**Background**

Small film crews and college media courses need a 7-inch FPV quadcopter: a radio-controlled craft with four propellers, flown by the picture from its own camera. It is sold from a catalogue, assembled but without its battery. Its owners fly it often, crash it sometimes and repair it themselves.

The maker is a small plate-routing and turning shop. It has no dust extraction for cutting carbon fibre, and its tooling money covers two small injection moulds.

**Goals**

- 2,000 craft a year, at a unit cost of no more than 300 euros.
- Carry the customers' 22.2 V battery pack: 870 g, 130 x 80 x 42 mm, with an XT60 plug.
- Stand the full thrust of 26 N at each rotor, and the pack's 52 N in a 6 g pull-up.
- Weigh no more than 450 g without the pack.
- Let the pilot set the camera by hand from level to 40 degrees up. It must hold its angle in flight.
- After a crash, let the owner replace what is bent without scrapping the rest of the frame.
- Keep the motors' metal parts available as spares for five years, whatever happens to any one motor on the market.

**Constraints**

- With the video antenna unscrewed, the craft must fit a transport case of 450 x 420 mm inside.
- Propellers are 7-inch (177.8 mm) with a 5 mm bore, so that owners can also fit others.
- The camera is the standard micro size, 19 mm wide with M2 threads in its sides.
- The video antenna has an SMA thread. The 915 MHz control antenna is a T, 146 mm across, and must lie clear of metal.
- Setup is by USB-C, without opening the craft.
- It flies in dry weather, at up to 40 °C.

---

**What the rotors have to do**

I allow for about 517 g of craft. With the 870 g pack that is 1.39 kg, or 13.6 N. A hover takes 3.4 N a rotor and a 6 g pull-up takes 20.4 N, inside the 26 N that the frame must stand.

A 178 mm disc has 0.0248 m² of area. At 20.4 N its ideal power is 20.4^1.5 / √(2 x 1.2 x 0.0248) = 377 W, or about 630 W at 60% efficiency. At about 24,000 rpm that is 0.25 N m. The full 26 N needs about 0.32 N m at 27,000 rpm.

**Rotors round the pack**

The motors stand 223 mm apart across the craft and 193 mm along it. The discs clear each other by 45 and 15 mm, and the swept outline is 401 x 371 mm, which fits the case.

A square layout of the same 295 mm diagonal would bring the discs to 3.2 mm from the pack's corners in plan. This one leaves 6.9 mm. The pack stands on its 42 mm side. Laid flat, 80 mm wide, its corners would hang 10.8 mm over the blades.

**A frame that bends one piece at a time**

A one-piece cross would have no joints. But it needs a blank of about 267 x 222 x 5 mm, which is 830 g of aluminium, and one bent arm scraps it. Four loose arms need about 240 g of blanks. The cost aim and the repairs both favour them. One arm shape, turned over for the other diagonal, serves all four corners.

Carbon plate is closed to this shop, so the plates are 7075-T6, routed and anodised. The arms are 5 mm thick; everything else is 2.5 mm. Each arm is 11 to 13 mm wide, with windows and ten 3.4 mm cross holes to save weight. The worst section is the innermost cross hole, 102 mm from the motor: 26 N x 102 mm / 38 mm³ = 70 MPa. 6061 would stand that too, but 7075 takes nearly twice the knock before it stays bent. Plain 4 mm arms would bend (5/4)³ = 1.95 times as far as plain 5 mm ones. With their windows and holes, I estimate that the 5 mm arms bend 1.6 mm at full thrust, still to be tested.

The arm roots lie between the bottom plate and two small clamp plates, each arm on two M3 screws. Eight turned standoffs carry the top plate. Its longest span under the pack is 65 mm. With all 52 N in the middle, 52 x 65 / 4 = 845 N mm on a section of 11.8 mm³ gives 72 MPa.

**Boards sunk between the arms**

The speed controller and flight controller share a 30.5 mm hole pattern, on silicone grommets. Standing them on clamp plates that reach further in would spare the bottom plate its press nuts, but would lift the stack nuts from 22.8 to 30.3 mm, and the top plate's underside is at 30. So the stack stands on the bottom plate, with 1.5 mm between the lower board and the arm roots. The USB-C socket looks out of the open right side.

The video transmitter stands behind the stack on 8 mm brass posts, with the receiver taped beneath it.

**Motors from our own lathe**

Bought motors are less work, but a discontinued type would end the spares. We buy wound stators (28 x 6.5 mm, 12 slots), magnets and bearings, and turn the base, bell, flux ring and shaft. At 1,300 rpm/V the torque constant is 0.0073 N m/A. The motor gives 0.146 N m steadily at 20 A and 0.365 N m at 50 A, above the 0.32 N m needed.

The base and bell are 7075. The flux ring is mild steel, 1.3 mm thick. Half a pole's flux, about 18 µWb, through 1.3 x 9.3 mm gives 1.5 T, which mild steel carries. The shaft is 42CrMo4, ground to run in two 6 x 12 x 4 bearings, with an M5 stud for the propeller. The bell has radial serrations that bite the hub under 1 kN from a lock nut.

A retaining ring in a groove holds each shaft under its lower bearing. A right-handed screw there, on all four rotors, would rely on thread locker, and a lost one would free a spinning rotor. At 26 N the groove's 1.4 mm² shoulder bears 19 MPa.

**Where the two moulds go**

The propellers need a left and a right hand, and both are moulded in glass-filled nylon. That uses up the moulds. At the 32,760 rpm that a full 25.2 V pack gives unloaded, a blade of about 2 g, centred at 40 mm, pulls 0.002 x 0.04 x 3,431² = 942 N. Over 27 mm² at its root that is 35 MPa. Full thrust bends the root as well: 8.7 N a blade x 50 mm on about 8 mm³ adds some 55 MPa. Nylon is weaker when warm and moist, so the blades need a test at full thrust on a full pack, at 40 °C and after taking up moisture, and thicker roots if they fail it.

The antenna holder is therefore sintered from PA12 powder. It slides over the tail standoffs and carries the SMA jack. Its two legs serve as rear feet, and their hooks hold the T antenna 33 mm behind the body plates.

**Tilting the camera**

The camera hangs on two M2 screws between side plates that tab into the top and bottom plates. A set screw on each side runs in an arc slot, whose ends stop the tilt at 0 and 40 degrees. Wave springs of 30 N keep friction on the pivots: 2 x 0.2 x 30 N x 1.8 mm = 22 N mm. The 9 g camera, even if it were 5 mm off balance, would ask for under 3 N mm at 6 g.

**Wires**

Three 18 AWG leads lie flat on each arm, bound at its inner end by a cloth wrap. Their ends bend into plated holes in the speed controller, as do the 12 AWG battery leads. Those run under the top plate and are tied to it at the tail. A 1,000 µF capacitor stands across the supply. There is no fuse, since a blown one would drop the craft.

The pull-up takes 4 x 630 W / 22.2 V = 114 A before losses. The XT60 takes 60 A steadily and 180 A for ten seconds, and the controller's steady limit is set at 60 A too. The pack is rated at 80 A, so whether it can feed the pull-up is to be tested. Until its maker allows more, the ten-second limit is set at 80 A, since at 180 A the pack could overheat and burn; at 444 W a rotor the pull-up then stays under 5 g. Both limits depend on the amplifier named under the weak spots.

**Assembly and repair**

The bottom plate lies on the bench with the standoff screws standing up through it as pilots. Arms and clamp plates drop over them. Motors, boards, camera cage and tail follow, then the top plate and its foam pad. Propellers go on last, after the motors are tested.

To change an arm, the owner unwinds the wrap and undoes two root screws and four motor screws from below. The motor stays on its leads and the top plate stays on.

**Check against the brief**

- *2,000 a year at 300 euros:* not costed, which I must do before release. The single arm shape, two plate thicknesses, only two moulds and the printed holder serve it.
- *Pack:* fits on edge, with its XT60; its straps aren't part of the craft.
- *26 N and 52 N:* met by calculation for the frame, at 70 MPa in the arm and 72 MPa in the top plate. Even tripled at a hole's edge, that is 216 MPa; 7075-T6 yields at about 500 MPa, and the alternating half is under its fatigue strength of about 160 MPa. Reaching 26 N of thrust, which 80 A allows to one rotor at a time, is to be tested: at 27,000 rpm the 22.2 V supply leaves only 1.4 V for losses at 44 A a motor. That allows 32 mΩ for winding, bridge, leads and pack, which I must add up first; if they exceed it, the motor needs a faster winding.
- *450 g:* missed. I estimate 517 g, 15% over; aluminium plates and steel shafts are the price of staying with our own trades. Will the buyer take 517 g, or shall we have carbon plates cut elsewhere, whose saving and price I must work out?
- *Tilt:* to be tested. The stops give 0 to 40 degrees, but near 36 degrees the camera's lower back edge passes only 0.2 mm above the bottom plate, and the pivot holes have 0.1 mm of play. If it touches, the pivot must go up. Holding is met by calculation.
- *Repair:* met for arms and plates; the plates unscrew once ties, tape and the capacitor's adhesive are cut.
- *Spares:* met for the turned parts; missed for stators and magnets, which still depend on suppliers. We must lay in five years' spares of both, in a number still to be worked out from how often owners need them.
- *Case:* met, 401 x 371 mm in 450 x 420 mm.
- *Propeller, camera, SMA and USB-C fits:* met, by the M5 stud, 19 mm between the side plates, the 1/4-36 jack and the socket at the open side.
- *T antenna clear of metal:* missed while the battery plug is loose, since it hangs just above the antenna; met only with the plug tucked away.
- *Dry weather, 40 °C:* to be tested. The bearings have only shields.

Weak spots:

- The speed controller's copper is estimated to overheat at a sustained 37 A a motor in still air at 45 °C; a hover takes about 6 A in each motor. Each motor needs its own sustained limit at the 20 A that it stands steadily, still to be set in the controller. Its current shunt still lacks an amplifier, without which neither the 60 A nor the 80 A limit can work, and the video overlay's crystal lacks load capacitors. I have still to work out the amplifier's gain and its place on the board, and the capacitors' value.
- Hot magnets have a thin margin against demagnetising at 50 A. I must work out their temperature, and choose a more heat-proof grade if it is too high.
- Thrust reaches the lower bearing through an O-ring, so the rotor's lift needs measuring.
- The blades' 0.4 mm trailing edge may not fill well; if so, it must be thickened.
- Left loose, the battery plug hangs under the rear left propeller, so it must be tucked under the pack's strap. The antenna holder must get a clip that keeps it clear of the blades and the T antenna, mated or not. I have still to work out the clip's place and grip, and a run for the leads that keeps the plug and its mate inboard of the blades.
- The blades enter the picture from 36 degrees either side of straight ahead. Will the buyer take that, or must the lens be a narrower one?

The model that follows doesn't have the amplifier, the crystal's capacitors or the plug clip. Its release waits for all three, the open tests and sums, the costing, the stock of spares and the buyer's answers on weight and picture.

design.py (build123d, millimetres) builds the pieces and their assembly, and ends with product, the parts list, where each made piece names the folder of its shop programs. Its other words: bodies: what moves as one, the first standing still; joins: how the copies of a body hold; joints: a tree, each at 0 in the pose drawn; holds_by: the pair that keeps a setting, or hand, or load; stops: copies that meet at the end of a range; cables: drawn only; order: each copy with the way it comes from, and how far; show: about six seconds of the product at work; in_place: wound, tied or threaded where it sits; carries: the load of its use; yearly: how many are made in a year; spec: the ratings, loads, sizes and flows of such a product; drives: what moves each axis; tools: tool points with their payload; balances: it walks, flies, swims or balances. Part 1 of 2:

FILE: design.py
"""7-inch FPV camera quadcopter, 295 mm wheelbase. The nose points to -y, the craft's left is +x."""
from math import acos, asin, cos, degrees, hypot, radians, sin, sqrt, tan

from build123d import *


# ---- Frame ----
PLATE_ALLOY = "aluminium 7075-T6"
MOTOR_X, MOTOR_Y = 111.5, 96.5
ARM_SWEEP = 33  # from the cross axis
PLATE_T, ARM_T = 2.5, 5
LONG_STANDOFF = 25
SHORT_STANDOFF = LONG_STANDOFF - ARM_T - PLATE_T
BOTTOM_Z = PLATE_T  # undersides; the nose lip lies on the floor
ARM_Z = BOTTOM_Z + PLATE_T
DECK_Z = ARM_Z + ARM_T
CLAMP_TOP = DECK_Z + PLATE_T
TOP_Z = ARM_Z + LONG_STANDOFF
ROOF_Z = TOP_Z + PLATE_T
NOSE_POST, TAIL_POST = (16, -71.5), (10, 88.5)
ROOT_INNER, ROOT_OUTER = (10, 36.5), (18, 28.5)  # the two screws of an arm
FRONT_POST, REAR_POST = (ROOT_INNER[0], -ROOT_INNER[1]), ROOT_OUTER
ROOT_HOLE, M3_HOLE, M2_HOLE, PRESS_NUT_HOLE = 3.1, 3.2, 2.2, 4.2
SUNK_HEAD = 6  # DIN 7991 M3
RELIEF = 1.6  # drilled in the corners of tabs and slots
TAB_PLAY, SHOULDER_PINCH = 0.05, 0.04  # a side; the top screws pinch both shoulders of each side plate
STACK_PITCH, SMALL_PITCH = 30.5, 20  # the two standard board patterns
MOTOR_PCD, SMALL_MOTOR_PCD, SHAFT_CLEARANCE = 19, 16, 10  # standard motor feet

# Outlines: (x, y) or (x, y, corner radius); symmetric ones give the half with x >= 0.
TOP_OUTLINE = [(0, -71, 13), (7.5, -73.5, 5), (9.6, -81, 1), (13, -80.5, 4), (18, -77, 6), (21, -69, 3), (15, -62, 2), (15, -43, 2), (16, -41, 2),
               (16, -34, 2), (13.7, -30, 3), (13.7, 20.5, 1.5), (17, 22, 2), (22, 25.5, 3), (22, 31.5, 3), (16, 35, 2), (13, 55, 20),
               (9.7, 69, 2), (14.5, 76, 1.5), (14, 91, 2), (10, 93.5, 2), (6, 91, 1.5), (5.5, 85.5, 2), (0, 83, 3)]
TRUSS = [[(1.5, 2), (9.5, 2), (1.5, 11.5)], [(10, 6.2), (10, 26), (1.7, 16)], [(1.5, 20.5), (9, 29.6), (1.5, 38)]]  # one quarter
NOSE_WINDOW = [(1.7, -64.5, 2), (3.5, -61, 2), (7, -58, 1.2), (8.8, -60.5, 1.2), (7.5, -70, 1.2), (4.3, -70, 1.2)]
TOP_CENTRE_WINDOWS = [[(0, -42.5, 4), (8.8, -46.2), (8.8, -48.5)], [(0, 39.5, 2), (7, 44.5, 2), (5, 65, 2), (0, 68, 2)]]
WINDOW_R = 0.8
PAD_T = 2  # foam battery pad; the die wants webs of 3
PAD_OUTLINE = [(0, -18.7, 1), (10.5, -31.4, 1), (13.3, -28, 2), (13.3, 21, 3), (14.6, 24, 3), (14.6, 31.5, 2), (15.5, 34, 2), (12.6, 55, 20), (9.6, 68, 1),
               (5.2, 68, 1), (7, 44.5, 2), (0, 39.5, 2)]
VENT_X, VENT_YS, VENT_SIZE, VENT_SLANT = 12, (-62, -57, -52), (3.8, 2), -30
TIE_HOLE, TIE_HOLE_Y, TAIL_HOLE = 5, 77, (6.5, 76)
BOTTOM_OUTLINE = [(0, -86.5, 20), (7, -85, 6), (13, -85, 5), (18, -78.5, 10), (20.3, -70, 4), (15.5, -64, 4), (15.5, -41, 4), (22.5, -32, 3),
                  (22.5, -24, 3), (19.5, -20, 3), (19.5, 20, 3), (22.5, 24, 3), (22.5, 32, 3), (13, 44, 6), (13, 71, 3), (19, 78, 1.5), (17, 82.5, 1.5),
                  (14, 85, 2), (15, 92, 2), (11, 94.5, 2)]
BOTTOM_WINDOWS = [[(0, -75), (6.5, -73), (6.5, -67), (10.5, -63), (10.5, -47), (7, -44)], [(2.5, -19), (6.5, -12), (6.5, 12), (2.5, 19)],
                  [(4, 43.5), (6.5, 47), (6.5, 54.5)], [(6.5, 73.5), (6.5, 82), (4.5, 85), (4.5, 90.5)]]
POCKET_R = 2  # corners of the windows that save weight
LIP_OUTLINE = [(0, -85, 20), (7.5, -84, 1.5), (10, -89, 1.5), (15.5, -86.5, 10), (20.8, -78, 12), (20.8, -69, 3), (16, -65.5, 3), (10.5, -69, 3),
               (8, -77, 3), (0, -79, 6)]
CLAMP_OUTLINE = [(0, 27.5), (11.5, 27.5, 1.5), (14, 23.5, 1.5), (22.3, 23.5, 3), (22.3, 31.5, 3), (13.5, 41.5, 2.5), (0, 41.5)]
ARM_NECK, ARM_SHOULDER = (-19, 5.6), (-105, 6.7)  # (along, half width) from the motor's axis
ARM_TIP = [(*ARM_NECK, 8), (-8.5, 12.3, 3), (0, 9.3, 3), (7.5, 12.2, 2.5), (10.5, 9, 1.5), (19, 6.5, 18), (26.5, 0, 1)]
ARM_EYE = [(10.5, -3.4, 1.5), (21, 0, 1.4), (10.5, 3.4, 1.5)]
ARM_ROOT = [(13, 41.5, 3), (0.1, 41.5, 1), (0.1, 23.5, 1), (21.5, 23.5, 3), (23.5, 30.5, 3)]  # in the frame; pairs meet at the centre line
# The alloy is heavier than carbon: an arm has windows under its leads and its clamp, and cross holes under its wrap
# At full thrust (26 N) it bends 1.6 under 70 MPa; with its motor it rings at 80 Hz.
ARM_WINDOWS, ARM_WINDOW_W = ((-21, -11.5), (-41, -23), (-60.5, -43)), 6.6
ROOT_WINDOW = [(2.8, 26.5, 1.5), (13.5, 26.5, 1.5), (13.5, 30, 1.5), (2.8, 37, 1.5)]  # in the frame
CROSS_HOLE, CROSS_HOLES = 3.4, [-64.2 - 4.2 * k for k in range(10)]

# ---- Camera cage ----
CAMERA_W = 19  # micro camera standard: 19 wide, M2 side threads, M12 lens
CAMERA_PIVOT = (-81, 17)  # y, z
CAMERA_TILT, CAMERA_MAX_TILT = 8, 40
TOP_TABS, FOOT_TAB = ((-73, -68.5), (-44.2, -40.8)), (-81.5, -76)
HORN_Y = -81.5
SIDE_FOOT, SIDE_HEAD = ARM_Z - SHOULDER_PINCH, TOP_Z + SHOULDER_PINCH
SIDE_NOSE = [(HORN_Y, ROOF_Z, 0.5), (-92.5, 29.5, 14), (-96.5, 19, 0.6), (-88.5, 14.5, 2), (-84.5, SIDE_FOOT, 0.6)]
SIDE_BACK = [(-69.5, SIDE_FOOT, 0.6), (-71.5, 14, 8), (-67, 25, 5), (-45, 26.5, 5), (TOP_TABS[1][1], 28.5, 1)]
GUIDE_R, GUIDE_SLOT = 5.2, 2.3  # a set screw above the pivot runs in an arc slot, whose ends stop the tilt
GUIDE_L, PIVOT_THREAD, GUIDE_THREAD = 6, 3.5, 4  # the screws stay 0.5 off the floors of the camera's threads
WAVE_WASHER = (5, 0.5)  # a light spring under each pivot screw, as fitted
CAMERA_FRONT, CAMERA_SEAM, CAMERA_BACK, LENS_D, LENS_REACH = -3, 4.6, 7, 14, 13
LENS_THREAD, LENS_DEPTH = 12, 4  # M12 x 0.5 lens mount

# ---- Standoffs ----
STANDOFF_D, STANDOFF_WAIST, STANDOFF_END, STANDOFF_RAMP, STANDOFF_THREAD = 6, 4.6, 5.5, 0.7, 7.5
EDGE = 0.3  # lead-in on turned pieces and on the holes of the arm screws

# ---- Motor 2806.5, 12 slots and 14 poles; heights from the arm's top ----
FOOT_T, FOOT_CORE_D, FOOT_LOBE_D, FOOT_BLEND = 3, 16.4, 6, 2.5
BEARING_BORE, BEARING_D, BEARING_W = 6, 12, 4  # MR126ZZ
BEARING_ZS, BEARING_SEAT = (2, 8.5), BEARING_D - 0.01  # a light press fit
TUBE_D, TUBE_SHOULDER_D, TUBE_WEB_D = 14, 15.4, 10.8
TUBE_TOP = BEARING_ZS[1] + BEARING_W
STATOR_D, STATOR_T, STATOR_Z, SLOTS = 28, 6.5, 5.3, 12
YOKE_D, TOOTH_W, SHOE_T, SLOT_MOUTH, COIL_T = 17.4, 1.8, 0.8, 1.6, 1.3
PHASE_END_AT, PHASE_END_D = -11.8, 1.2  # the winding's three ends, on the body's side
POLES, MAGNET_T, MAGNET_H, MAGNET_ARC, AIR_GAP = 14, 1, 7, 20, 0.2
MAGNET_Z = STATOR_Z + (STATOR_T - MAGNET_H) / 2
RING_D, RING_Z, RING_H = 33, 4.2, 9.3
RING_BORE = STATOR_D + 2 * (AIR_GAP + MAGNET_T)  # the wall that is left returns the magnets' flux without saturating
BELL_BORE, PRESS, BOSS_Z = 5.2, 0.03, 13.1  # a boss on the shaft's collar; its press fit holds the shaft against the lock nut's drag
COMB_H, COMB_SLOT = 1.5, 5.35  # teeth on the bell's spigot space the magnets
SPIGOT_D = RING_BORE - 0.03  # the ring is too thin for a press fit and is bonded on the bell
BELL_UNDER, BELL_RECESS_D, RIM_Z, RIM_BEVEL = 14, 28.6, 14.4, (15.1, 15.5)
SEAT_D, SEAT_Z, SEAT_STEP = 11.4, 17, 0.5
SERRATIONS, SERRATION_DEPTH = 12, 0.3  # radial vees in the seat grip the propeller's hub
SPOKES, SPOKE_W, WINDOW_D, WINDOW_APEX_R, WINDOW_CORNER_R = 5, 3, 28.2, 5.6, 1.6
WINDOW_BEVEL_Z = 15.8  # a level chamfer round each window, which fades out as the crown falls
SHAFT_END, SHAFT_TOP, COLLAR_D, STUD_D, STUD_THREAD_Z, STUD_CHAMFER = 1.2, 32.5, 7.5, 5, 21, 0.8  # M5 propeller stud
JOURNAL_D = BEARING_BORE - 0.01
SHAFT_BORE, SHAFT_DRILL = 2, 14  # the lower end is drilled wider, to save weight
SHAFT_TAIL_D, SHAFT_TAIL_END, GROOVE_D, GROOVE_W = 5, -0.8, 4.8, 0.7  # below the journal, for the retaining ring
WASHER_D, WASHER_T = 10, 0.5  # with a retaining ring and an O-ring it holds the shaft under the lower bearing
RETAINER_T = 0.6  # DIN 471
RETAINER_Z = SHAFT_END - WASHER_T - RETAINER_T

# ---- Propeller 7 x 4, three blades ----
PROP_D, BLADES, HUB_D, HUB_H, HUB_CROWN = 177.8, 3, 13.5, 7, 0.15  # the crown gives the hub its draft
HUB_BORE = 5.03  # reamed for the M5 stud
CAMBER = 0.04  # rise of the mean line, as a share of the chord
ROOT_BLEND = 1.2
BLADE_TAIL = 0.4
# radius, trailing edge (y, z), leading edge (y, z), thickness
BLADE_ROWS = [(2, -3, 2.2, 3, 2.6, 3.4), (10, -5.7, 1.7, 6.7, 5.5, 3), (18, -7.2, 1.5, 8.2, 8, 2.7), (26, -7.8, 1.3, 8.6, 8.4, 2.3),
              (34, -7.6, 1.3, 8.6, 7.8, 2.1), (42, -7, 1.5, 8.4, 7, 1.9), (50, -6.3, 1.7, 8, 6.2, 1.7), (58, -5.6, 1.9, 7.4, 5.5, 1.5),
              (66, -4.9, 2.1, 6.7, 4.9, 1.35), (74, -4.2, 2.3, 5.9, 4.4, 1.2), (82, -3.5, 2.4, 5, 4, 1.1), (90, -2.8, 2.5, 4, 3.7, 1)]
BLADE_TIP = [(PROP_D / 2, -4.5), (PROP_D / 2 - 0.3, -1.5, 2), (PROP_D / 2 - 2, 3.2, 4), (PROP_D / 2 - 8, 7)]
NUT_FLANGE_D = 11.8

# name, side (x), end (y), spin seen from above (+1 anticlockwise), angle of a blade
ROTORS = [("front left", 1, -1, 1, 57), ("front right", -1, -1, -1, 62), ("rear right", -1, 1, 1, 48), ("rear left", 1, 1, -1, 84)]

# ---- Electronics ----
BOARD_T, BOARD_HOLE, BOARD_R = 1.6, 4, 4
ESC_T = 2  # eight layers of heavy copper; it spreads the grommets' groove
ESC_SIZE, FC_SIZE = (45.6, 44), (41.6, 39.4)
PRESS_NUT_H = 1.5
GROMMET_D, GROMMET_SHORT, GROMMET_LONG = 6.4, 2, 2.7
GROMMET_H = GROMMET_SHORT + BOARD_T + GROMMET_LONG
GROMMET_SQUEEZE = 0.3  # by the stack nuts
STACK_Z = ARM_Z + PRESS_NUT_H
ESC_Z = STACK_Z + GROMMET_SHORT
FC_Z = STACK_Z + GROMMET_H + GROMMET_LONG
ESC_TOP, FC_TOP = ESC_Z + ESC_T, FC_Z + BOARD_T
PHASE_PAD_X, PHASE_PAD_YS = 21.1, (10, 6, 2)
BATTERY_PAD, CAPACITOR_PAD = (7.7, 19), (2.5, 20.3)
PHASE_HOLE, BATTERY_HOLE, CAPACITOR_HOLE = 1.7, 3.4, 0.9  # plated, for 18 and 12 AWG leads and 0.6 legs
HARNESS_SOCKET = (10, 4.2, 2.9)  # JST SH, 8 ways
USB_SOCKET = (7.3, 8.9, 3.2)  # USB-C receptacle
CAMERA_PADS, VIDEO_PADS, RADIO_PADS = (8.5, -18), (-7.5, 18), (7.5, 18)  # middle of each row on the controller
PAD_PITCH = 1.6
CAPACITOR_D, CAPACITOR_L, CAPACITOR_Y = 10, 17, 24.2  # leaves its vent 4 clear of the transmitter
BED_SIZE, BED_Y, BED_T = (7, 11), 34.5, 1  # elastic adhesive between the can and the rear clamp plate
CAPACITOR_Z = CLAMP_TOP + BED_T + CAPACITOR_D / 2
VTX_SIZE, VTX_Y, VTX_POST = (24, 37, 6.7), 64, 8
VTX_Z = ARM_Z + VTX_POST
RECEIVER_SIZE, TAPE_T = (11, 18, 2.8), 1
PLUG_AT, PLUG_HEADING, PLUG_RISE, PLUG_ROLL = (30, 114, 18.5), 58, 2, 15  # unplugged, the XT60 hangs on its leads, set low to clear the propeller
PLUG_SECTION, PLUG_L, PLUG_COVER_L, PLUG_PINS = (15.6, 8.1), 14, 10.5, 7.2
PLUG_TONGUE, PLUG_GRIP = (7, 6, 0.8), (7, 4, 0.4)  # on both broad faces: width, length, depth
LEAD_D, BATTERY_LEAD_D, WIRE_D, COAX_D = 2.3, 4.5, 0.9, 1.3
CORE_D, BATTERY_CORE_D = 1.2, 2.4  # 18 and 12 AWG, stripped and tinned
STRIPPED, BATTERY_STRIPPED = (2.6, 1.8), (4, 2.3)  # from its pad to the insulation of a motor lead (x, y) and a battery lead (y, z)
LEAD_Z = DECK_Z + 1.5
LEAD_BEND_AT, LEAD_BEND_R = -85, 30  # where the motor leads swing off the arm
WRAP_STATIONS, WRAP_T = (-62, -85, -92, -98, -104), 0.35
SLEEVE_SPAN = (-23, -14)
TIE_W, TIE_T = 2.5, 0.9
WIRE_CLAMP_AT, WIRE_CLAMP, WIRE_CLAMP_T = (3, -37), (7, 6), 0.8  # relieves the camera's wires, on the front clamp plate
BATTERY_TIE = [(2.1, ROOF_Z), (2.1, 29.8), (8.8, 25.2, 3), (19, 25.2, 2.3), (19, 29.5, 2), (14.6, ROOF_Z)]
COAX_TIE, COAX_TIE_Y = [(-4.9, ROOF_Z + PAD_T - TIE_T), (-11.6, ROOF_Z + PAD_T - TIE_T), (-11.6, 28), (-4.9, 28)], 63  # it sinks flush into the pad

# ---- Antenna holder and antennas ----
SMA_AT, SMA_RISE = (125.5, 41), 42  # y, z of the holder's end plate; slope of the video antenna
SMA_THREAD, SMA_SCREWS, SMA_BARREL = 6.35, 12.2, 8  # 1/4-36 two-hole flange jack
END_PLATE, END_PLATE_T, END_PLATE_R = (16, 17), 2.5, 2.4
SLEEVE_D, SLEEVE_BORE, CHEEK_T = 9, 6.4, 3
RIBS, RIB_D, RIB_BITE = 4, 1.2, 0.04  # crush ribs in each sleeve grip its standoff
CHEEK_PROFILE = [(TAIL_POST[1], TOP_Z), (TAIL_POST[1], ARM_Z), (99, ARM_Z), (101, 14, 8)]
CHEEK_HEEL, CHEEK_WAIST = (99, TOP_Z, 8), 102
CHEEK_SLOTS, CHEEK_SLOT = ((111, 29), (119.5, 35.5)), (5, 1.8)
HOLDER_WEB = (92, 101, 3)  # from y, to y, height
LEG_PLAN = [(4.5, 93), (13.7, 91), (14.5, 104), (16.5, 132), (11, 132), (11, 123), (4.5, 101)]
LEG_PROFILE = [(92, ARM_Z), (100, ARM_Z), (123, 0), (132, 0, 1), (132, 9.5, 2), (124, 9.5, 3), (119, 7.8, 5), (101, 13, 5), (92, 14)]
T_AT, T_SPAN, T_BAR_D, T_BAR_L, T_WIRE_D, T_TIP = (127.5, 4.8), 146, 4.4, 36, 1.6, (3.5, 13)
T_BODY = (5.4, 21.2)  # diameter and length of the moulding that lies between the hooks
T_WEB = (19, 9, 2.4)  # between the bar and the feed: span, reach, thickness
HOOK_MOUTH, HOOK_SLIT = 3.7, (6.5, 1)  # a slit (reach, width) behind each seat lets the nylon jaws spring
KNOB_D, KNOB_H, KNOB_Z, KNOB_FLUTES = 15, 7.5, 2.2, 12
STEM_D, BOOT_D, BOOT_L, CAP_D, CAP_H, ANTENNA_L = 3.8, 6.4, 20, 17, 16, 162

BASE = (Align.CENTER, Align.CENTER, Align.MIN)


# ---- Helpers ----
def rounded(points, radius=0):
    """A face inside a polygon whose corners are rounded, each by its own radius or the common one."""
    corners = [Vector(p[0], p[1]) for p in points]
    ends, edges = [], []
    for k, (corner, point) in enumerate(zip(corners, points)):
        r = point[2] if len(point) > 2 else radius
        back, on = (corners[k - 1] - corner).normalized(), (corners[(k + 1) % len(corners)] - corner).normalized()
        half = acos(max(-1, back.dot(on))) / 2
        if r and half < radians(89.9):
            ends.append((corner + back * (r / tan(half)), corner + (back + on).normalized() * (r / sin(half) - r), corner + on * (r / tan(half))))
        else:
            ends.append((corner,))
    for here, following in zip(ends, ends[1:] + ends[:1]):
        if len(here) > 1:
            edges.append(Edge.make_three_point_arc(*here))
        edges.append(Edge.make_line(here[-1], following[0]))
    face = Face(Wire(edges))
    return face if face.normal_at().Z > 0 else -face


def symmetric(half):
    """A whole outline from its half with x >= 0."""
    return half + [(-p[0], *p[1:]) for p in reversed(half) if p[0]]


def pair(x, y):
    return [(x, y), (-x, y)]


def four(x, y):
    return pair(x, y) + pair(x, -y)


def at(places, z, flip=False):
    return [Pos(x, y, z) * Rot(180 * flip, 0, 0) for x, y in places]


def on_arm(x, y):
    """A point of the frame in the rear left arm's own coordinates."""
    p = Vector(x - MOTOR_X, y - MOTOR_Y).rotate(Axis.Z, -ARM_SWEEP)
    return p.X, p.Y


def arm_half_width(along):
    return ARM_NECK[1] + (ARM_SHOULDER[1] - ARM_NECK[1]) * (along - ARM_NECK[0]) / (ARM_SHOULDER[0] - ARM_NECK[0])


def tab_slots(tabs):
    """Corners of the slots that take both side plates' tabs."""
    near, far = CAMERA_W / 2 - TAB_PLAY, CAMERA_W / 2 + PLATE_T + TAB_PLAY
    return [[(s * near, a - TAB_PLAY), (s * far, a - TAB_PLAY), (s * far, b + TAB_PLAY), (s * near, b + TAB_PLAY)] for a, b in tabs for s in (1, -1)]


def turned(profile):
    """A solid of revolution about z from (radius, z) points."""
    with BuildPart() as solid:
        with BuildSketch(Plane.XZ):
            add(rounded(profile))
        revolve(axis=Axis.Z)
    return solid.part


STACK_HOLES = four(STACK_PITCH / 2, STACK_PITCH / 2)
VTX_HOLES = [(x, VTX_Y + y) for x, y in four(SMALL_PITCH / 2, SMALL_PITCH / 2)]
FRONT_NUTS, REAR_NUTS = pair(ROOT_OUTER[0], -ROOT_OUTER[1]), pair(*ROOT_INNER)
LONG_POSTS, SHORT_POSTS = pair(*NOSE_POST) + pair(*TAIL_POST), pair(*FRONT_POST) + pair(*REAR_POST)
ROOT_HOLES = [on_arm(*ROOT_INNER), on_arm(*ROOT_OUTER)]
MOTOR_HOLES = four(MOTOR_PCD / 2 * cos(radians(45)), MOTOR_PCD / 2 * sin(radians(45)))
SIDE_RELIEFS = [(y, SIDE_HEAD) for y in (TOP_TABS[1][0], TOP_TABS[0][1], TOP_TABS[0][0], HORN_Y)] + [(y, SIDE_FOOT) for y in FOOT_TAB]


# ---- Frame plates ----
def arm_plan():
    with BuildSketch() as plan:
        root = [(*on_arm(x, y), r) for x, y, r in ARM_ROOT]
        other_side = [(u, -v, r) for u, v, r in ARM_TIP[:-1]]
        add(rounded([(*ARM_SHOULDER, 0), *root, (ARM_SHOULDER[0] - 2, -ARM_SHOULDER[1], 3), *other_side, *reversed(ARM_TIP)]))
        add(rounded(ARM_EYE), mode=Mode.SUBTRACT)
        Circle(SHAFT_CLEARANCE / 2, mode=Mode.SUBTRACT)
        with PolarLocations((MOTOR_PCD + SMALL_MOTOR_PCD) / 4, 4, 45):
            SlotCenterToCenter((MOTOR_PCD - SMALL_MOTOR_PCD) / 2, M3_HOLE, mode=Mode.SUBTRACT)
        for start, end in ARM_WINDOWS:
            with Locations(((start + end) / 2, 0)):
                RectangleRounded(end - start, ARM_WINDOW_W, POCKET_R, mode=Mode.SUBTRACT)
        add(rounded([(*on_arm(x, y), r) for x, y, r in ROOT_WINDOW]), mode=Mode.SUBTRACT)
    return plan.sketch


def make_arm():
    with BuildPart() as arm:
        extrude(arm_plan(), ARM_T)
        with Locations(*at(ROOT_HOLES, ARM_T), *at(ROOT_HOLES, 0, True)):
            CounterSinkHole(ROOT_HOLE / 2, ROOT_HOLE / 2 + EDGE, counter_sink_angle=90)
        with Locations(*[Pos(u, 0, ARM_T / 2) * Rot(90, 0, 0) for u in CROSS_HOLES]):
            Hole(CROSS_HOLE / 2)
    return arm.part


def bottom_plan():
    with BuildSketch() as plan:
        add(rounded(symmetric(BOTTOM_OUTLINE)))
        add([rounded(symmetric(w), POCKET_R) for w in BOTTOM_WINDOWS] + [rounded(s) for s in tab_slots([FOOT_TAB])], mode=Mode.SUBTRACT)
    return plan.sketch


BOTTOM_HOLES = {RELIEF: sum(tab_slots([FOOT_TAB]), []), M2_HOLE: VTX_HOLES + four(SMALL_PITCH / 2, SMALL_PITCH / 2),
                ROOT_HOLE: four(*ROOT_INNER) + four(*ROOT_OUTER), M3_HOLE: LONG_POSTS, PRESS_NUT_HOLE: STACK_HOLES}


def drilled_plate(plan, holes, sunk=()):
    """A 2.5 mm plate with its drilled holes, by diameter. Countersinks, and the lead-ins of the arm screws' holes, are on top."""
    with BuildPart() as plate:
        extrude(plan, PLATE_T)
        for d, places in holes.items():
            with Locations(*places):
                Hole(d / 2)
        for places, hole, mouth in ((sunk, M3_HOLE, SUNK_HEAD), (holes.get(ROOT_HOLE), ROOT_HOLE, ROOT_HOLE + 2 * EDGE)):
            if places:
                with Locations(*at(places, PLATE_T)):
                    CounterSinkHole(hole / 2, mouth / 2, counter_sink_angle=90)
    return plate.part


def make_bottom_plate():
    return drilled_plate(bottom_plan(), BOTTOM_HOLES)


FRONT_TRUSS = [[(x, -y) for x, y in window] for window in TRUSS]


def mirrored(windows):
    return [rounded([(s * p[0], *p[1:]) for p in window], WINDOW_R) for window in windows for s in (1, -1)]


def top_plan():
    with BuildSketch() as plan:
        add(rounded(symmetric(TOP_OUTLINE)))
        add(mirrored([*TRUSS, *FRONT_TRUSS, NOSE_WINDOW]), mode=Mode.SUBTRACT)
        add([rounded(symmetric(w), WINDOW_R) for w in TOP_CENTRE_WINDOWS] + [rounded(s) for s in tab_slots(TOP_TABS)], mode=Mode.SUBTRACT)
        for side in (1, -1):
            with Locations(*[(side * VENT_X, y) for y in VENT_YS]):
                SlotOverall(*VENT_SIZE, rotation=side * VENT_SLANT, mode=Mode.SUBTRACT)
        with Locations((0, TIE_HOLE_Y)):
            Circle(TIE_HOLE / 2, mode=Mode.SUBTRACT)
    return plan.sketch


TOP_HOLES = {RELIEF: sum(tab_slots(TOP_TABS), []), M2_HOLE: pair(*TAIL_HOLE), M3_HOLE: LONG_POSTS + SHORT_POSTS}


def make_top_plate():
    return drilled_plate(top_plan(), TOP_HOLES, TOP_HOLES[M3_HOLE])


PAD_WINDOWS = TRUSS + FRONT_TRUSS[:2]


def make_battery_pad():
    """It follows the top plate's truss, and keeps the pack off the screws and from sliding."""
    with BuildPart() as pad:
        with BuildSketch():
            add(rounded(symmetric(PAD_OUTLINE)))
            add(mirrored(PAD_WINDOWS), mode=Mode.SUBTRACT)
        extrude(amount=PAD_T)
    return pad.part


def lip_plan():
    return rounded(symmetric(LIP_OUTLINE))


LIP_HOLES = {M3_HOLE: pair(*NOSE_POST)}


def make_nose_lip():
    return drilled_plate(lip_plan(), LIP_HOLES, pair(*NOSE_POST))


def clamp_plan():
    return rounded(symmetric(CLAMP_OUTLINE[1:-1]))


FRONT_CLAMP_HOLES = {ROOT_HOLE: pair(*ROOT_INNER), PRESS_NUT_HOLE: pair(*ROOT_OUTER)}
REAR_CLAMP_HOLES = {ROOT_HOLE: pair(*ROOT_OUTER), PRESS_NUT_HOLE: pair(*ROOT_INNER)}


def make_front_clamp_plate():
    return drilled_plate(clamp_plan(), FRONT_CLAMP_HOLES)


def make_rear_clamp_plate():
    return drilled_plate(clamp_plan(), REAR_CLAMP_HOLES)


def side_plan():
    """Drawn in the craft's y and z."""
    (a, b), (c, d) = TOP_TABS
    crest = [(d, ROOF_Z, 0.4), (c, ROOF_Z, 0.4), (c, SIDE_HEAD), (b, SIDE_HEAD), (b, ROOF_Z, 0.4), (a, ROOF_Z, 0.4), (a, SIDE_HEAD), (HORN_Y, SIDE_HEAD)]
    foot = [(FOOT_TAB[0], SIDE_FOOT), (FOOT_TAB[0], BOTTOM_Z, 0.4), (FOOT_TAB[1], BOTTOM_Z, 0.4), (FOOT_TAB[1], SIDE_FOOT)]
    play = degrees((GUIDE_SLOT - 2) / 2 / GUIDE_R)
    with BuildSketch() as plan:
        add(rounded(crest + SIDE_NOSE + foot + SIDE_BACK))
        SlotArc(Edge.make_circle(GUIDE_R, Plane(CAMERA_PIVOT), 90 - CAMERA_MAX_TILT + play, 90 - play), GUIDE_SLOT, mode=Mode.SUBTRACT)
    return plan.sketch


SIDE_HOLES = {RELIEF: SIDE_RELIEFS, M2_HOLE: [CAMERA_PIVOT]}


def make_side_plate():
    return drilled_plate(side_plan(), SIDE_HOLES)


def standoff(length):
    r, waist = STANDOFF_D / 2, STANDOFF_WAIST / 2
    half = [(1.25, STANDOFF_THREAD), (1.5, STANDOFF_THREAD), (1.5, 0), (r - EDGE, 0), (r, EDGE), (r, STANDOFF_END), (waist, STANDOFF_END + STANDOFF_RAMP)]
    return turned(half + [(x, length - z) for x, z in reversed(half)])


def make_long_standoff():
    return standoff(LONG_STANDOFF)


def make_short_standoff():
    return standoff(SHORT_STANDOFF)


# ---- Motor ----
def foot_plan():
    with BuildSketch() as plan:
        Circle(FOOT_CORE_D / 2)
        with PolarLocations(MOTOR_PCD / 4, 4, 45):
            SlotCenterToCenter(MOTOR_PCD / 2, FOOT_LOBE_D)
        fillet([v for v in plan.vertices() if abs(hypot(v.X, v.Y) - FOOT_CORE_D / 2) < 0.01], FOOT_BLEND)
    return plan.sketch


def make_motor_base():
    seat, web, tube, lower_top = BEARING_SEAT / 2, TUBE_WEB_D / 2, TUBE_D / 2, BEARING_ZS[0] + BEARING_W
    with BuildPart() as base:
        extrude(foot_plan(), FOOT_T)
        add(turned([(0, FOOT_T), (TUBE_SHOULDER_D / 2, FOOT_T), (TUBE_SHOULDER_D / 2, STATOR_Z), (tube, STATOR_Z), (tube, TUBE_TOP - EDGE),
                    (tube - EDGE, TUBE_TOP), (0, TUBE_TOP)]))
        add(turned([(0, 0), (seat + EDGE, 0), (seat, EDGE), (seat, lower_top), (web, lower_top), (web, BEARING_ZS[1]), (seat, BEARING_ZS[1]),
                    (seat, TUBE_TOP - EDGE), (seat + EDGE, TUBE_TOP), (0, TUBE_TOP)]), mode=Mode.SUBTRACT)
        with Locations(*MOTOR_HOLES):
            Hole(1.5)  # M3
    return base.part


def make_stator_core():
    with BuildPart() as core:
        with BuildSketch(Plane.XY.offset(STATOR_Z)):
            Circle(STATOR_D / 2)
            Circle(STATOR_D / 2 - SHOE_T, mode=Mode.SUBTRACT)
            with PolarLocations(STATOR_D / 2, SLOTS, 180 / SLOTS):
                Rectangle(4 * SHOE_T, SLOT_MOUTH, mode=Mode.SUBTRACT)
            with PolarLocations((STATOR_D - SHOE_T) / 4, SLOTS):
                Rectangle((STATOR_D - SHOE_T) / 2, TOOTH_W)
            Circle(YOKE_D / 2)
            Circle(TUBE_D / 2 + 0.02, mode=Mode.SUBTRACT)  # bond line
        extrude(amount=STATOR_T)
    return core.part


def make_winding():
    """Twelve coils, the links between them underneath, and three ends that drop to the leads."""
    inner, outer = YOKE_D / 2 + 0.3, STATOR_D / 2 - SHOE_T - 0.3
    with BuildPart() as coil:
        with BuildSketch(Plane.YZ.offset(inner)):
            with Locations((0, STATOR_Z + STATOR_T / 2)):
                RectangleRounded(TOOTH_W + 2 * COIL_T, STATOR_T + 2 * COIL_T + 0.4, COIL_T + 0.6)
                Rectangle(TOOTH_W, STATOR_T, mode=Mode.SUBTRACT)
        extrude(amount=outer - inner)
    with BuildPart() as winding:
        with PolarLocations(0, SLOTS):
            add(coil.part)
        with BuildSketch(Plane.XY.offset(FOOT_T + 0.5)):
            Circle(outer - 0.5)
            Circle(outer - 1.5, mode=Mode.SUBTRACT)
        extrude(amount=0.8)
        with BuildSketch(Plane.XY.offset(LEAD_Z - DECK_Z)):
            with Locations(*[(PHASE_END_AT, k * LEAD_D) for k in (-1, 0, 1)]):
                Circle(PHASE_END_D / 2)
        extrude(amount=FOOT_T + 0.7 - (LEAD_Z - DECK_Z))
    return winding.part


def make_bearing_outer():
    """With its shields and its row of balls."""
    r = BEARING_D / 2
    with BuildPart() as ring:
        add(turned([(4, 0.3), (5.2, 0.3), (5.2, 0), (r - 0.15, 0), (r, 0.15), (r, BEARING_W - 0.15), (r - 0.15, BEARING_W), (5.2, BEARING_W),
                    (5.2, BEARING_W - 0.3), (4, BEARING_W - 0.3)]))
        with Locations((0, 0, BEARING_W / 2)):
            Torus(4.45, 0.8)
    return ring.part


def make_bearing_inner():
    with BuildPart() as ring:
        Cylinder(3.95, BEARING_W, align=BASE)
        Hole(BEARING_BORE / 2)
        with Locations((0, 0, BEARING_W / 2)):
            Torus(4.45, 0.82, mode=Mode.SUBTRACT)  # raceway
    return ring.part


def make_motor_shaft():
    """The seat centres the bell; the propeller nut draws it square against the collar."""
    journal, seat, stud, collar = JOURNAL_D / 2, (BELL_BORE + PRESS) / 2, STUD_D / 2, COLLAR_D / 2
    seat_top = SEAT_Z - 0.2
    tail, groove, groove_top = SHAFT_TAIL_D / 2 - 0.01, GROOVE_D / 2, RETAINER_Z + GROOVE_W
    return turned([(1.25, SHAFT_TAIL_END), (tail - EDGE, SHAFT_TAIL_END), (tail, SHAFT_TAIL_END + EDGE), (tail, RETAINER_Z), (groove, RETAINER_Z),
                   (groove, groove_top), (tail, groove_top), (tail, SHAFT_END), (journal - EDGE, SHAFT_END), (journal, SHAFT_END + EDGE), (journal, TUBE_TOP), (collar, TUBE_TOP), (collar, BOSS_Z),
                   (seat, BOSS_Z), (seat, seat_top - EDGE), (stud, seat_top), (stud, SHAFT_TOP - STUD_CHAMFER), (stud - STUD_CHAMFER, SHAFT_TOP),
                   (SHAFT_BORE / 2, SHAFT_TOP), (SHAFT_BORE / 2, SHAFT_END + SHAFT_DRILL + 0.15), (1.25, SHAFT_END + SHAFT_DRILL)])


def bell_window():
    """One of the air windows between the spokes, about +x."""
    half = radians(180 / SPOKES)
    apex = SPOKE_W / 2 / sin(half)
    with BuildSketch() as window:
        add(rounded([(apex, 0, WINDOW_APEX_R), *[(apex + WINDOW_D * cos(half), s * WINDOW_D * sin(half)) for s in (-1, 1)]]))
        add(Rot(0, 0, 180) * Face(Wire.make_circle(WINDOW_D / 2)), mode=Mode.INTERSECT)
        fillet([v for v in window.vertices() if abs(hypot(v.X, v.Y) - WINDOW_D / 2) < 0.01], WINDOW_CORNER_R)
    return window.sketch


def make_bell():
    bore, spigot, floor = BELL_BORE / 2, SPIGOT_D / 2, MAGNET_Z + MAGNET_H
    foot, boss = floor - COMB_H, SEAT_D / 2
    with BuildPart() as bell:
        add(turned([(bore + EDGE, BOSS_Z), (boss, BOSS_Z), (boss, BELL_UNDER), (BELL_RECESS_D / 2, BELL_UNDER), (BELL_RECESS_D / 2, foot), (spigot - EDGE, foot),
                    (spigot, foot + EDGE), (spigot, RING_Z + RING_H), (RING_D / 2, RING_Z + RING_H), (RING_D / 2, RIM_Z), RIM_BEVEL,
                    (SEAT_D / 2 + SEAT_STEP, SEAT_Z - SEAT_STEP), (SEAT_D / 2, SEAT_Z), (bore, SEAT_Z), (bore, BOSS_Z + EDGE)]))
        with BuildSketch(Plane.XY.offset(floor)):
            with PolarLocations(0, SPOKES):
                add(bell_window())
        extrude(amount=SEAT_Z, mode=Mode.SUBTRACT)
        with BuildSketch(Plane.XY.offset(WINDOW_BEVEL_Z)):
            with PolarLocations(0, SPOKES):
                add(bell_window())
        extrude(amount=SEAT_Z - WINDOW_BEVEL_Z + 0.1, taper=-45, mode=Mode.SUBTRACT)
        with BuildSketch(Plane.XY.offset(foot)):
            with PolarLocations(BELL_RECESS_D / 2, POLES, MAGNET_ARC / 2):
                Rectangle(3 * MAGNET_T, COMB_SLOT)
        extrude(amount=COMB_H, mode=Mode.SUBTRACT)
        with Locations((0, 0, SEAT_Z)), PolarLocations(SEAT_D / 2, SERRATIONS):
            Box(SEAT_D - bore, SERRATION_DEPTH * sqrt(2), SERRATION_DEPTH * sqrt(2), rotation=(45, 0, 0), mode=Mode.SUBTRACT)
    return bell.part


def make_flux_ring():
    inner, outer, top, lead = RING_BORE / 2, RING_D / 2, RING_Z + RING_H, 0.2
    return turned([(inner, RING_Z), (outer, RING_Z), (outer, top), (inner + lead, top), (inner, top - lead)])


def make_magnet():
    with BuildPart() as magnet:
        with BuildSketch(Plane.XZ):
            with Locations((RING_BORE / 2 - MAGNET_T, MAGNET_Z)):
                Rectangle(MAGNET_T - 0.03, MAGNET_H, align=(Align.MIN, Align.MIN))  # leaves a bond line
        revolve(axis=Axis.Z, revolution_arc=MAGNET_ARC)
    return magnet.part


def make_putty():
    """Each rotor is spun and trimmed to grade G6.3 by a dab under the magnets; its size and place differ from rotor to rotor."""
    with BuildPart() as dab:
        with BuildSketch(Plane.XZ):
            with Locations((RING_BORE / 2, MAGNET_Z)):
                Rectangle(0.9, 0.8, align=(Align.MAX, Align.MAX))
        revolve(axis=Axis.Z, revolution_arc=45)
    return dab.part


def make_o_ring():
    with BuildPart() as ring:
        Torus(3.5, 0.5)
    return ring.part


def make_retaining_ring():
    """Pliers spread it by its two lugs."""
    with BuildPart() as ring:
        with BuildSketch():
            Circle(GROOVE_D / 2 + 1)
            with Locations((3.4, 0)):
                Rectangle(2, 4.2)
            Circle(GROOVE_D / 2, mode=Mode.SUBTRACT)
            with Locations((3.4, 0)):
                Rectangle(3, 1, mode=Mode.SUBTRACT)
            with Locations((3.6, 1.3), (3.6, -1.3)):
                Circle(0.5, mode=Mode.SUBTRACT)
        extrude(amount=RETAINER_T)
    return ring.part


def make_washer(outside, thickness, bore):
    with BuildPart() as washer:
        Cylinder(outside / 2, thickness, align=BASE)
        Hole(bore / 2)
    return washer.part


# ---- Propeller ----
CHORD_STATIONS = (0, 0.15, 0.35, 0.55, 0.7, 0.85, 0.95, 0.99, 1)  # from the trailing edge
THICKNESS_SHARES = (0, 0.33, 0.68, 0.93, 1, 0.89, 0.59, 0.28, 0)  # NACA four-digit form


def mean_line(row, spin):
    r, tail_y, tail_z, nose_y, nose_z, _ = row
    chord = nose_y - tail_y
    return [Vector(r, spin * (tail_y + chord * s), tail_z + (nose_z - tail_z) * s + 4 * CAMBER * chord * s * (1 - s)) for s in CHORD_STATIONS]


def aerofoil(row, spin):
    """One curve from the trailing edge round the nose and back."""
    halves = [Vector(0, 0, (row[5] * share + BLADE_TAIL * (1 - share) * (1 - s)) / 2) for s, share in zip(CHORD_STATIONS, THICKNESS_SHARES)]
    upper, lower = ([p + h * side for p, h in zip(mean_line(row, spin), halves)] for side in (1, -1))
    runs = [sqrt(1 - s) for s in CHORD_STATIONS]
    skin = Edge.make_spline(upper + lower[-2::-1], parameters=[-t for t in runs] + runs[-2::-1])
    return Face(Wire([skin, Edge.make_line(lower[0], upper[0])]))


def propeller(spin):
    """spin +1 turns anticlockwise seen from above, -1 is its mirror image."""
    with BuildPart() as blade:
        loft([aerofoil(row, spin) for row in BLADE_ROWS])
        beyond_tip = BLADE_TIP + [(PROP_D, BLADE_TIP[-1][1]), (PROP_D, BLADE_TIP[0][1])]
        extrude(rounded([(p[0], spin * p[1], *p[2:]) for p in beyond_tip]), HUB_H, mode=Mode.SUBTRACT)
    end = HUB_D / 2 - HUB_CROWN
    with BuildPart() as prop:
        with BuildSketch(Plane.XZ.rotated((0, 0, 180 / BLADES))):
            with BuildLine():
                Polyline((end, 0), (0, 0), (0, HUB_H), (end, HUB_H))
                ThreePointArc((end, HUB_H), (HUB_D / 2, HUB_H / 2), (end, 0))
            make_face()
        revolve(axis=Axis.Z)
        with PolarLocations(0, BLADES):
            add(blade.part)
        rim = prop.faces().filter_by(lambda face: face.geom_type in (GeomType.TORUS, GeomType.REVOLUTION))[0]
        fillet([edge for root in rim.inner_wires() for edge in root.edges()], ROOT_BLEND)
        Hole(HUB_BORE / 2)
    return prop.part


def make_propeller_ccw():
    return propeller(1)


def make_propeller_cw():
    return propeller(-1)


def make_prop_nut():
    """M5 flanged nut with a nylon insert, DIN 6926."""
    with BuildPart() as nut:
        with BuildSketch():
            RegularPolygon(4, 6, major_radius=False)
        extrude(amount=5)
        add(turned([(0, 0), (5, 0), (5, 4.4), (3.9, 5), (0, 5)]), mode=Mode.INTERSECT)
        add(turned([(0, 0), (NUT_FLANGE_D / 2, 0), (NUT_FLANGE_D / 2, 1, 0.4), (3.8, 1.9), (3.8, 7.1, 1), (0, 7.1)]))
        Hole(STUD_D / 2)
    return nut.part


# ---- Standard fasteners ----
def screw(d, length, head, key):
    """A socket screw from its head's (radius, z) outline, which ends on the axis."""
    with BuildPart() as part:
        add(turned([(0, -length), (d / 2 - 0.12 * d, -length), (d / 2, 0.12 * d - length), *head]))
        with BuildSketch(Plane.XY.offset(head[-1][1])):
            RegularPolygon(key / 2, 6, major_radius=False)
        extrude(amount=-0.37 * d, mode=Mode.SUBTRACT)
    return part.part


def make_button_screw(length):
    return screw(3, length, [(1.5, 0), (2.85, 0), (2.85, 0.3), (2.2, 1.65, 1.5), (0, 1.65)], 2)


def make_cap_screw(length):
    return screw(2, length, [(1, 0), (1.9, 0), (1.9, 1.8), (1.7, 2), (0, 2)], 1.5)


def make_sunk_screw(length):
    return screw(3, length, [(1.5, 1.5 - SUNK_HEAD / 2), (SUNK_HEAD / 2, 0), (0, 0)], 2)


def make_set_screw():
    return screw(2, GUIDE_L, [(1, 0), (0, 0)], 0.9)


def make_press_nut():
    return turned([(1.5, -0.9), (PRESS_NUT_HOLE / 2, -0.9), (PRESS_NUT_HOLE / 2, 0), (3.15, 0), (3.15, PRESS_NUT_H), (1.5, PRESS_NUT_H)])


def make_stack_nut():
    with BuildPart() as nut:
        with BuildSketch():
            RegularPolygon(2.75, 6, major_radius=False)
        extrude(amount=2.4)
        add(turned([(0, 2.4), (2.6, 2.4), (2.6, 4, 0.6), (0, 4)]))
        Hole(1.5)
    return nut.part


def make_brass_standoff():
    with BuildPart() as post:
        with BuildSketch():
            RegularPolygon(2, 6, major_radius=False, rotation=30)
        extrude(amount=VTX_POST)
        Hole(1)
    return post.part


# ---- Boards and bought electronics ----
def board(size, thickness):
    with BuildPart() as bare:
        with BuildSketch():
            RectangleRounded(*size, BOARD_R)
        extrude(amount=thickness)
        with Locations(*STACK_HOLES):
            Hole(BOARD_HOLE / 2)
    return bare.part


def make_speed_controller():
    with BuildPart() as bare:
        add(board(ESC_SIZE, ESC_T))
        with Locations(*[place for y in PHASE_PAD_YS for place in four(PHASE_PAD_X, y)]):
            Hole(PHASE_HOLE / 2)
        with Locations(*pair(*BATTERY_PAD)):
            Hole(BATTERY_HOLE / 2)
        with Locations(*pair(*CAPACITOR_PAD)):
            Hole(CAPACITOR_HOLE / 2)
    return bare.part


def make_flight_controller():
    return board(FC_SIZE, BOARD_T)


def make_grommet():
    r, neck, groove = GROMMET_D / 2, BOARD_HOLE / 2, GROMMET_SHORT + BOARD_T
    return turned([(1.5, 0), (r, 0, 0.4), (r, GROMMET_SHORT), (neck, GROMMET_SHORT), (neck, groove), (r, groove), (r, GROMMET_H, 0.4), (1.5, GROMMET_H)])


def make_harness_socket():
    """With its keyed plug in it; the mouth lies at y = 0 and looks to -y."""
    w, deep, h = HARNESS_SOCKET
    with BuildPart() as socket:
        Box(w, deep, h, align=(Align.CENTER, Align.MIN, Align.MIN))
        with Locations((0, 0, h / 2)):
            Box(w - 1, 1, h - 0.9, align=(Align.CENTER, Align.MAX, Align.CENTER))
    return socket.part


def make_usb_socket():
    """The mouth lies at x = 0 and looks to -x."""
    deep, w, h = USB_SOCKET
    with BuildPart() as socket:
        with BuildSketch(Plane.YZ):
            with Locations((0, h / 2)):
                RectangleRounded(w, h, 1.3)
        extrude(amount=deep)
        with BuildSketch(Plane.YZ):
            with Locations((0, h / 2)):
                RectangleRounded(8.34, 2.56, 1.1)
                Rectangle(6.7, 0.7, mode=Mode.SUBTRACT)
        extrude(amount=6.2, mode=Mode.SUBTRACT)
    return socket.part

def make_capacitor():
    """Along z; its two sleeved legs are cranked down (-y) behind the flight controller, into the speed controller's holes."""
    r, reach, drop = CAPACITOR_D / 2, CAPACITOR_Y - CAPACITOR_PAD[1], CAPACITOR_Z - ESC_TOP
    with BuildPart() as can:
        add(turned([(0, 0), (r, 0, 0.6), (r, 1.6), (r - 0.4, 2.2), (r, 2.8), (r, CAPACITOR_L, 0.6), (0, CAPACITOR_L)]))
        for x in (CAPACITOR_PAD[0], -CAPACITOR_PAD[0]):
            with BuildLine():
                FilletPolyline((x, 0, 0), (x, 0, -1.4), (x, 4.2 - drop, -1.4), (x, 1.7 - drop, -reach), (x, 0.8 - drop, -reach), radius=1)
            with BuildSketch():
                with Locations((x, 0)):
                    Circle(0.5)
            sweep()
            with Locations(Plane((x, -drop, -reach), z_dir=(0, 1, 0))):
                Cone(1, 0.6, 0.9, align=BASE)  # solder
                Cylinder(0.3, ESC_T + 0.6, align=(Align.CENTER, Align.CENTER, Align.MAX))
    return can.part


def make_capacitor_bed():
    with BuildPart() as bed:
        with BuildSketch():
            RectangleRounded(*BED_SIZE, 2)
        extrude(amount=BED_T + 2)
        with Locations((0, 0, CAPACITOR_Z - CLAMP_TOP)):
            Cylinder(CAPACITOR_D / 2, CAPACITOR_L, rotation=(90, 0, 0), mode=Mode.SUBTRACT)
    return bed.part


def make_transmitter():
    w, length, h = VTX_SIZE
    with BuildPart() as case:
        with BuildSketch():
            RectangleRounded(w, length, 1.5)
        extrude(amount=h)
        chamfer(case.edges().group_by(Axis.Z)[-1], 0.4)
        with Locations((0, 0, h)):
            with GridLocations(2.4, 0, 6, 1):
                Box(1.2, length - 5, 2, mode=Mode.SUBTRACT)  # cooling fins
            with GridLocations(SMALL_PITCH, SMALL_PITCH, 2, 2):
                Hole(M2_HOLE / 2)
                Box(5, 4.6, 2 * (h - 2.7), mode=Mode.SUBTRACT)  # seats of the screw heads
    return case.part


def make_receiver():
    with BuildPart() as receiver:
        Box(*RECEIVER_SIZE, align=BASE)
        fillet(receiver.edges().filter_by(Axis.Y), 0.8)  # in its shrink sleeve
    return receiver.part


def make_foam_tape():
    with BuildPart() as tape:
        Box(RECEIVER_SIZE[0] - 1, RECEIVER_SIZE[1] - 2, TAPE_T, align=BASE)
    return tape.part


def make_camera():
    """About its pivot; it looks to -y."""
    with BuildPart() as case:
        with BuildSketch(Plane.XZ.offset(-CAMERA_BACK)):
            RectangleRounded(CAMERA_W, CAMERA_W, 2)
        extrude(amount=CAMERA_BACK - 2)
        with BuildSketch(Plane.XZ.offset(-2)):
            RectangleRounded(CAMERA_W, CAMERA_W, 2)
        with BuildSketch(Plane.XZ.offset(-CAMERA_FRONT)):
            RectangleRounded(LENS_D + 1, LENS_D + 1, 4)
        loft()
        with BuildSketch(Plane.YZ):
            with Locations((1, GUIDE_R / 2 - 0.3)):
                RectangleRounded(6.4, GUIDE_R + 5, 2)
        extrude(amount=CAMERA_W / 2, both=True)  # pivot bosses
        with BuildSketch(Plane.XZ.offset(-CAMERA_SEAM)):
            Rectangle(2 * CAMERA_W, 2 * CAMERA_W)
            RectangleRounded(CAMERA_W - 0.6, CAMERA_W - 0.6, 1.7, mode=Mode.SUBTRACT)
        extrude(amount=0.15, both=True, mode=Mode.SUBTRACT)  # seam of the back cover
        with Locations(Plane.YZ.offset(CAMERA_W / 2), Plane.ZY.offset(CAMERA_W / 2)):
            Hole(1, PIVOT_THREAD)
        with Locations(*[Pos(0, 0, GUIDE_R) * side.offset(CAMERA_W / 2).location for side in (Plane.YZ, Plane.ZY)]):
            Hole(1, GUIDE_THREAD)
        with Locations(Plane.XZ.offset(-CAMERA_FRONT)):
            Hole(LENS_THREAD / 2, LENS_DEPTH + 1)
    return case.part


def make_lens():
    """Along z, from the camera's front."""
    r, barrel, length = LENS_D / 2, LENS_THREAD / 2, LENS_REACH + CAMERA_FRONT
    with BuildPart() as lens:
        add(turned([(0, -LENS_DEPTH), (barrel, -LENS_DEPTH), (barrel, 0), (r, 0), (r, 1.8), (barrel, 1.8), (barrel, length - 4.5), (r, length - 3.5),
                    (r, length, 0.4), (r - 1.3, length), (r - 1.5, length - 1.2), (0, length - 1.2)]))
        with PolarLocations(r, 24):
            Box(0.6, 0.7, 1.8, align=BASE, mode=Mode.SUBTRACT)  # grip of the focus lock ring
    return lens.part


def make_lens_glass():
    with BuildPart() as glass:
        with BuildSketch(Plane.XZ):
            with BuildLine():
                Polyline((0, 1), (0, 0), (4.6, 0))
                TangentArc((0, 1), (4.6, 0), tangent=(1, 0))
            make_face()
        revolve(axis=Axis.Z)
    return glass.part


def make_camera_plug():
    with BuildPart() as plug:
        with Locations((1, CAMERA_BACK, 6)):
            Box(10.5, 4.5, 3.4, align=(Align.CENTER, Align.MIN, Align.CENTER))
    return plug.part


def plug_section(grow=0):
    """XT60: the square side (-x) is plus; the minus side has its corners cut off, so that it goes in one way only."""
    x, y = PLUG_SECTION[0] / 2 + grow, PLUG_SECTION[1] / 2 + grow
    return rounded([(-x, y), (-x, -y), (x - 2.6, -y), (x, 2.6 - y), (x, y - 2.6), (x - 2.6, y)], 0.7)


def plug_patches(size, along):
    """A rounded patch in each broad face."""
    with BuildPart() as patches:
        for side in (1, -1):
            with BuildSketch(Plane.XZ.offset(side * PLUG_SECTION[1] / 2)):
                with Locations((0, along)):
                    RectangleRounded(*size[:2], 0.45 * size[1])
            extrude(amount=-side * size[2])
    return patches.part


def make_battery_plug():
    with BuildPart() as plug:
        extrude(Plane.XY.offset(PLUG_COVER_L) * plug_section(), PLUG_L)
        add(plug_patches(PLUG_TONGUE, PLUG_COVER_L))
        add(plug_patches(PLUG_GRIP, PLUG_COVER_L + 3), mode=Mode.SUBTRACT)
        extrude(Plane.XY.offset(PLUG_COVER_L + PLUG_L) * plug_section(-0.9), -8, mode=Mode.SUBTRACT)
        with Locations(*[(x, 0, PLUG_COVER_L + PLUG_L - 8) for x in (PLUG_PINS / 2, -PLUG_PINS / 2)]):
            Cylinder(1.75, 7, align=BASE)
    return plug.part


def make_plug_cover():
    with BuildPart() as cover:
        loft([plug_section(-0.6), Plane.XY.offset(PLUG_COVER_L - 4) * plug_section(), Plane.XY.offset(PLUG_COVER_L) * plug_section()], ruled=True)
        add(plug_patches(PLUG_TONGUE, PLUG_COVER_L), mode=Mode.SUBTRACT)
        with Locations(*pair(PLUG_PINS / 2, 0)):
            Cylinder(BATTERY_LEAD_D / 2 + 0.1, PLUG_COVER_L, align=BASE, mode=Mode.SUBTRACT)
    return cover.part


def wrap_section(along, hand, grow):
    """Round the arm and its three leads."""
    turn = asin(max(0, LEAD_BEND_AT - along) / LEAD_BEND_R)
    middle, half = -LEAD_BEND_R * (1 - cos(turn)), (1.5 * LEAD_D + 0.3) / cos(turn)
    w, top = arm_half_width(along) + grow, LEAD_Z - ARM_Z + LEAD_D / 2 + 0.15 + grow
    far = min(middle - half - 0.6 - grow, -w - 0.01)
    points = [(w, -grow), (w, ARM_T + grow / 2), (middle + half + grow / 2, top), (middle - half - grow / 2, top), (far, ARM_T + grow / 2), (-w, -grow)]
    return Plane.YZ.offset(along) * rounded([(hand * v, z) for v, z in points], 1.5 * grow)


def make_arm_wrap(hand):
    with BuildPart() as wrap:
        loft([wrap_section(u, hand, WRAP_T) for u in WRAP_STATIONS], ruled=True)
        loft([wrap_section(u, hand, 0) for u in WRAP_STATIONS], ruled=True, mode=Mode.SUBTRACT)
    return wrap.part


def make_lead_sleeve():
    with BuildPart() as sleeve:
        with BuildSketch(Plane.YZ.offset(SLEEVE_SPAN[0])):
            with Locations((0, LEAD_Z - DECK_Z)):
                SlotCenterToCenter(2 * LEAD_D, 2 * (LEAD_Z - DECK_Z))
                SlotCenterToCenter(2 * LEAD_D, LEAD_D + 0.1, mode=Mode.SUBTRACT)
        extrude(amount=SLEEVE_SPAN[1] - SLEEVE_SPAN[0])
    return sleeve.part


def make_cable_tie(loop, head_at):
    """Drawn tight round the (x, z) loop, its tail cut off."""
    with BuildPart() as tie:
        with BuildSketch(Plane.XZ):
            add(rounded(loop))
            offset(amount=TIE_T)
            with Locations(head_at):
                RectangleRounded(3.4, 4.4, 0.6)
            add(rounded(loop), mode=Mode.SUBTRACT)
        extrude(amount=TIE_W / 2, both=True)
        with BuildSketch(Plane.XZ):
            with Locations(head_at):
                RectangleRounded(3.4, 4.4, 0.6)
        extrude(amount=TIE_W / 2 + 1, both=True)
    return tie.part


def make_wire_clamp():
    """A stick-on clip; the wires slip in from the side."""
    (w, length), t = WIRE_CLAMP, WIRE_CLAMP_T
    with BuildPart() as clamp:
        with BuildSketch(Plane.XZ):
            RectangleRounded(w, 2 * t + WIRE_D, 0.3, align=(Align.CENTER, Align.MIN))
            with Locations((t, t + WIRE_D / 2)):
                SlotOverall(w, WIRE_D, mode=Mode.SUBTRACT)
        extrude(amount=length / 2, both=True)
    return clamp.part


# ---- Antennas ----
SMA_PLANE = Plane((0, *SMA_AT), (1, 0, 0), (0, cos(radians(SMA_RISE)), sin(radians(SMA_RISE))))


def make_antenna_holder():
    """Slides over the tail standoffs: two cheeks carry the SMA jack, two legs end in hooks for the T antenna."""
    lower, upper = (SMA_PLANE.from_local_coords((0, s * END_PLATE[1] / 2)) for s in (1, -1))
    root, tip = TAIL_POST[0] + SLEEVE_D / 2 - 0.6, END_PLATE[0] / 2
    plan = [(root, TAIL_POST[1]), (tip + 1.2, CHEEK_WAIST), (tip, upper.Y - 4), (tip, lower.Y + 1)]
    with BuildPart() as leg:
        extrude(Plane.YZ * rounded(LEG_PROFILE), T_BAR_L)
        extrude(rounded(LEG_PLAN), TOP_Z, mode=Mode.INTERSECT)
        with BuildSketch(Plane.YZ):
            with Locations(T_AT):
                Circle(T_BAR_D / 2 + 0.1)
                Rectangle(10, HOOK_MOUTH, align=(Align.MIN, Align.CENTER))
                add(rounded([(-1, 0), (5, -2.8), (5, 2.8)]))  # lead-in
                SlotOverall(2 * HOOK_SLIT[0], HOOK_SLIT[1])
        extrude(amount=T_BAR_L, mode=Mode.SUBTRACT)
    with BuildPart() as holder:
        extrude(Plane.YZ * rounded(CHEEK_PROFILE + [(lower.Y, lower.Z, 1), (upper.Y, upper.Z, 1), CHEEK_HEEL]), root, both=True)
        extrude(rounded(symmetric(plan)), upper.Z, mode=Mode.INTERSECT)
        with BuildPart(mode=Mode.SUBTRACT):  # the room between the cheeks
            extrude(rounded(symmetric([(x - CHEEK_T, y) for x, y in plan])), upper.Z)
            with Locations(SMA_PLANE.offset(-END_PLATE_T)):
                Box(60, 60, 20, align=BASE, mode=Mode.SUBTRACT)
        with BuildSketch(Plane(SMA_PLANE.location * Rot(90, 0, 0))):  # rounds the end plate into the cheeks
            Rectangle(2 * END_PLATE[0], 2 * END_PLATE_R)
            RectangleRounded(END_PLATE[0], END_PLATE[0], END_PLATE_R, align=(Align.CENTER, Align.MAX), mode=Mode.SUBTRACT)
        extrude(amount=END_PLATE[1], both=True, mode=Mode.SUBTRACT)
        with BuildSketch(Plane.YZ):
            with Locations(*CHEEK_SLOTS):
                SlotOverall(*CHEEK_SLOT, rotation=SMA_RISE - 90)
        extrude(amount=root, both=True, mode=Mode.SUBTRACT)
        with Locations((0, HOLDER_WEB[0], ARM_Z)):
            Box(2 * TAIL_POST[0], HOLDER_WEB[1] - HOLDER_WEB[0], HOLDER_WEB[2], align=(Align.CENTER, Align.MIN, Align.MIN))
        add([leg.part, leg.part.mirror(Plane.YZ)])
        with Locations(*[(x, y, ARM_Z) for x, y in pair(*TAIL_POST)]):
            Cylinder(SLEEVE_D / 2, LONG_STANDOFF, align=BASE)
            Hole(SLEEVE_BORE / 2, LONG_STANDOFF)
            with PolarLocations((STANDOFF_D + RIB_D) / 2 - RIB_BITE, RIBS, 45):
                Cylinder(RIB_D / 2, LONG_STANDOFF, align=BASE)
            Cone(SLEEVE_BORE / 2 + 0.5, STANDOFF_D / 2 - 0.2, 1.2, align=BASE, mode=Mode.SUBTRACT)
        with BuildSketch(SMA_PLANE):
            Circle(SMA_THREAD / 2 + 0.2)
            with GridLocations(0, SMA_SCREWS, 1, 2):
                Circle(M2_HOLE / 2 + 0.1)
        extrude(amount=-END_PLATE_T, mode=Mode.SUBTRACT)
    return holder.part
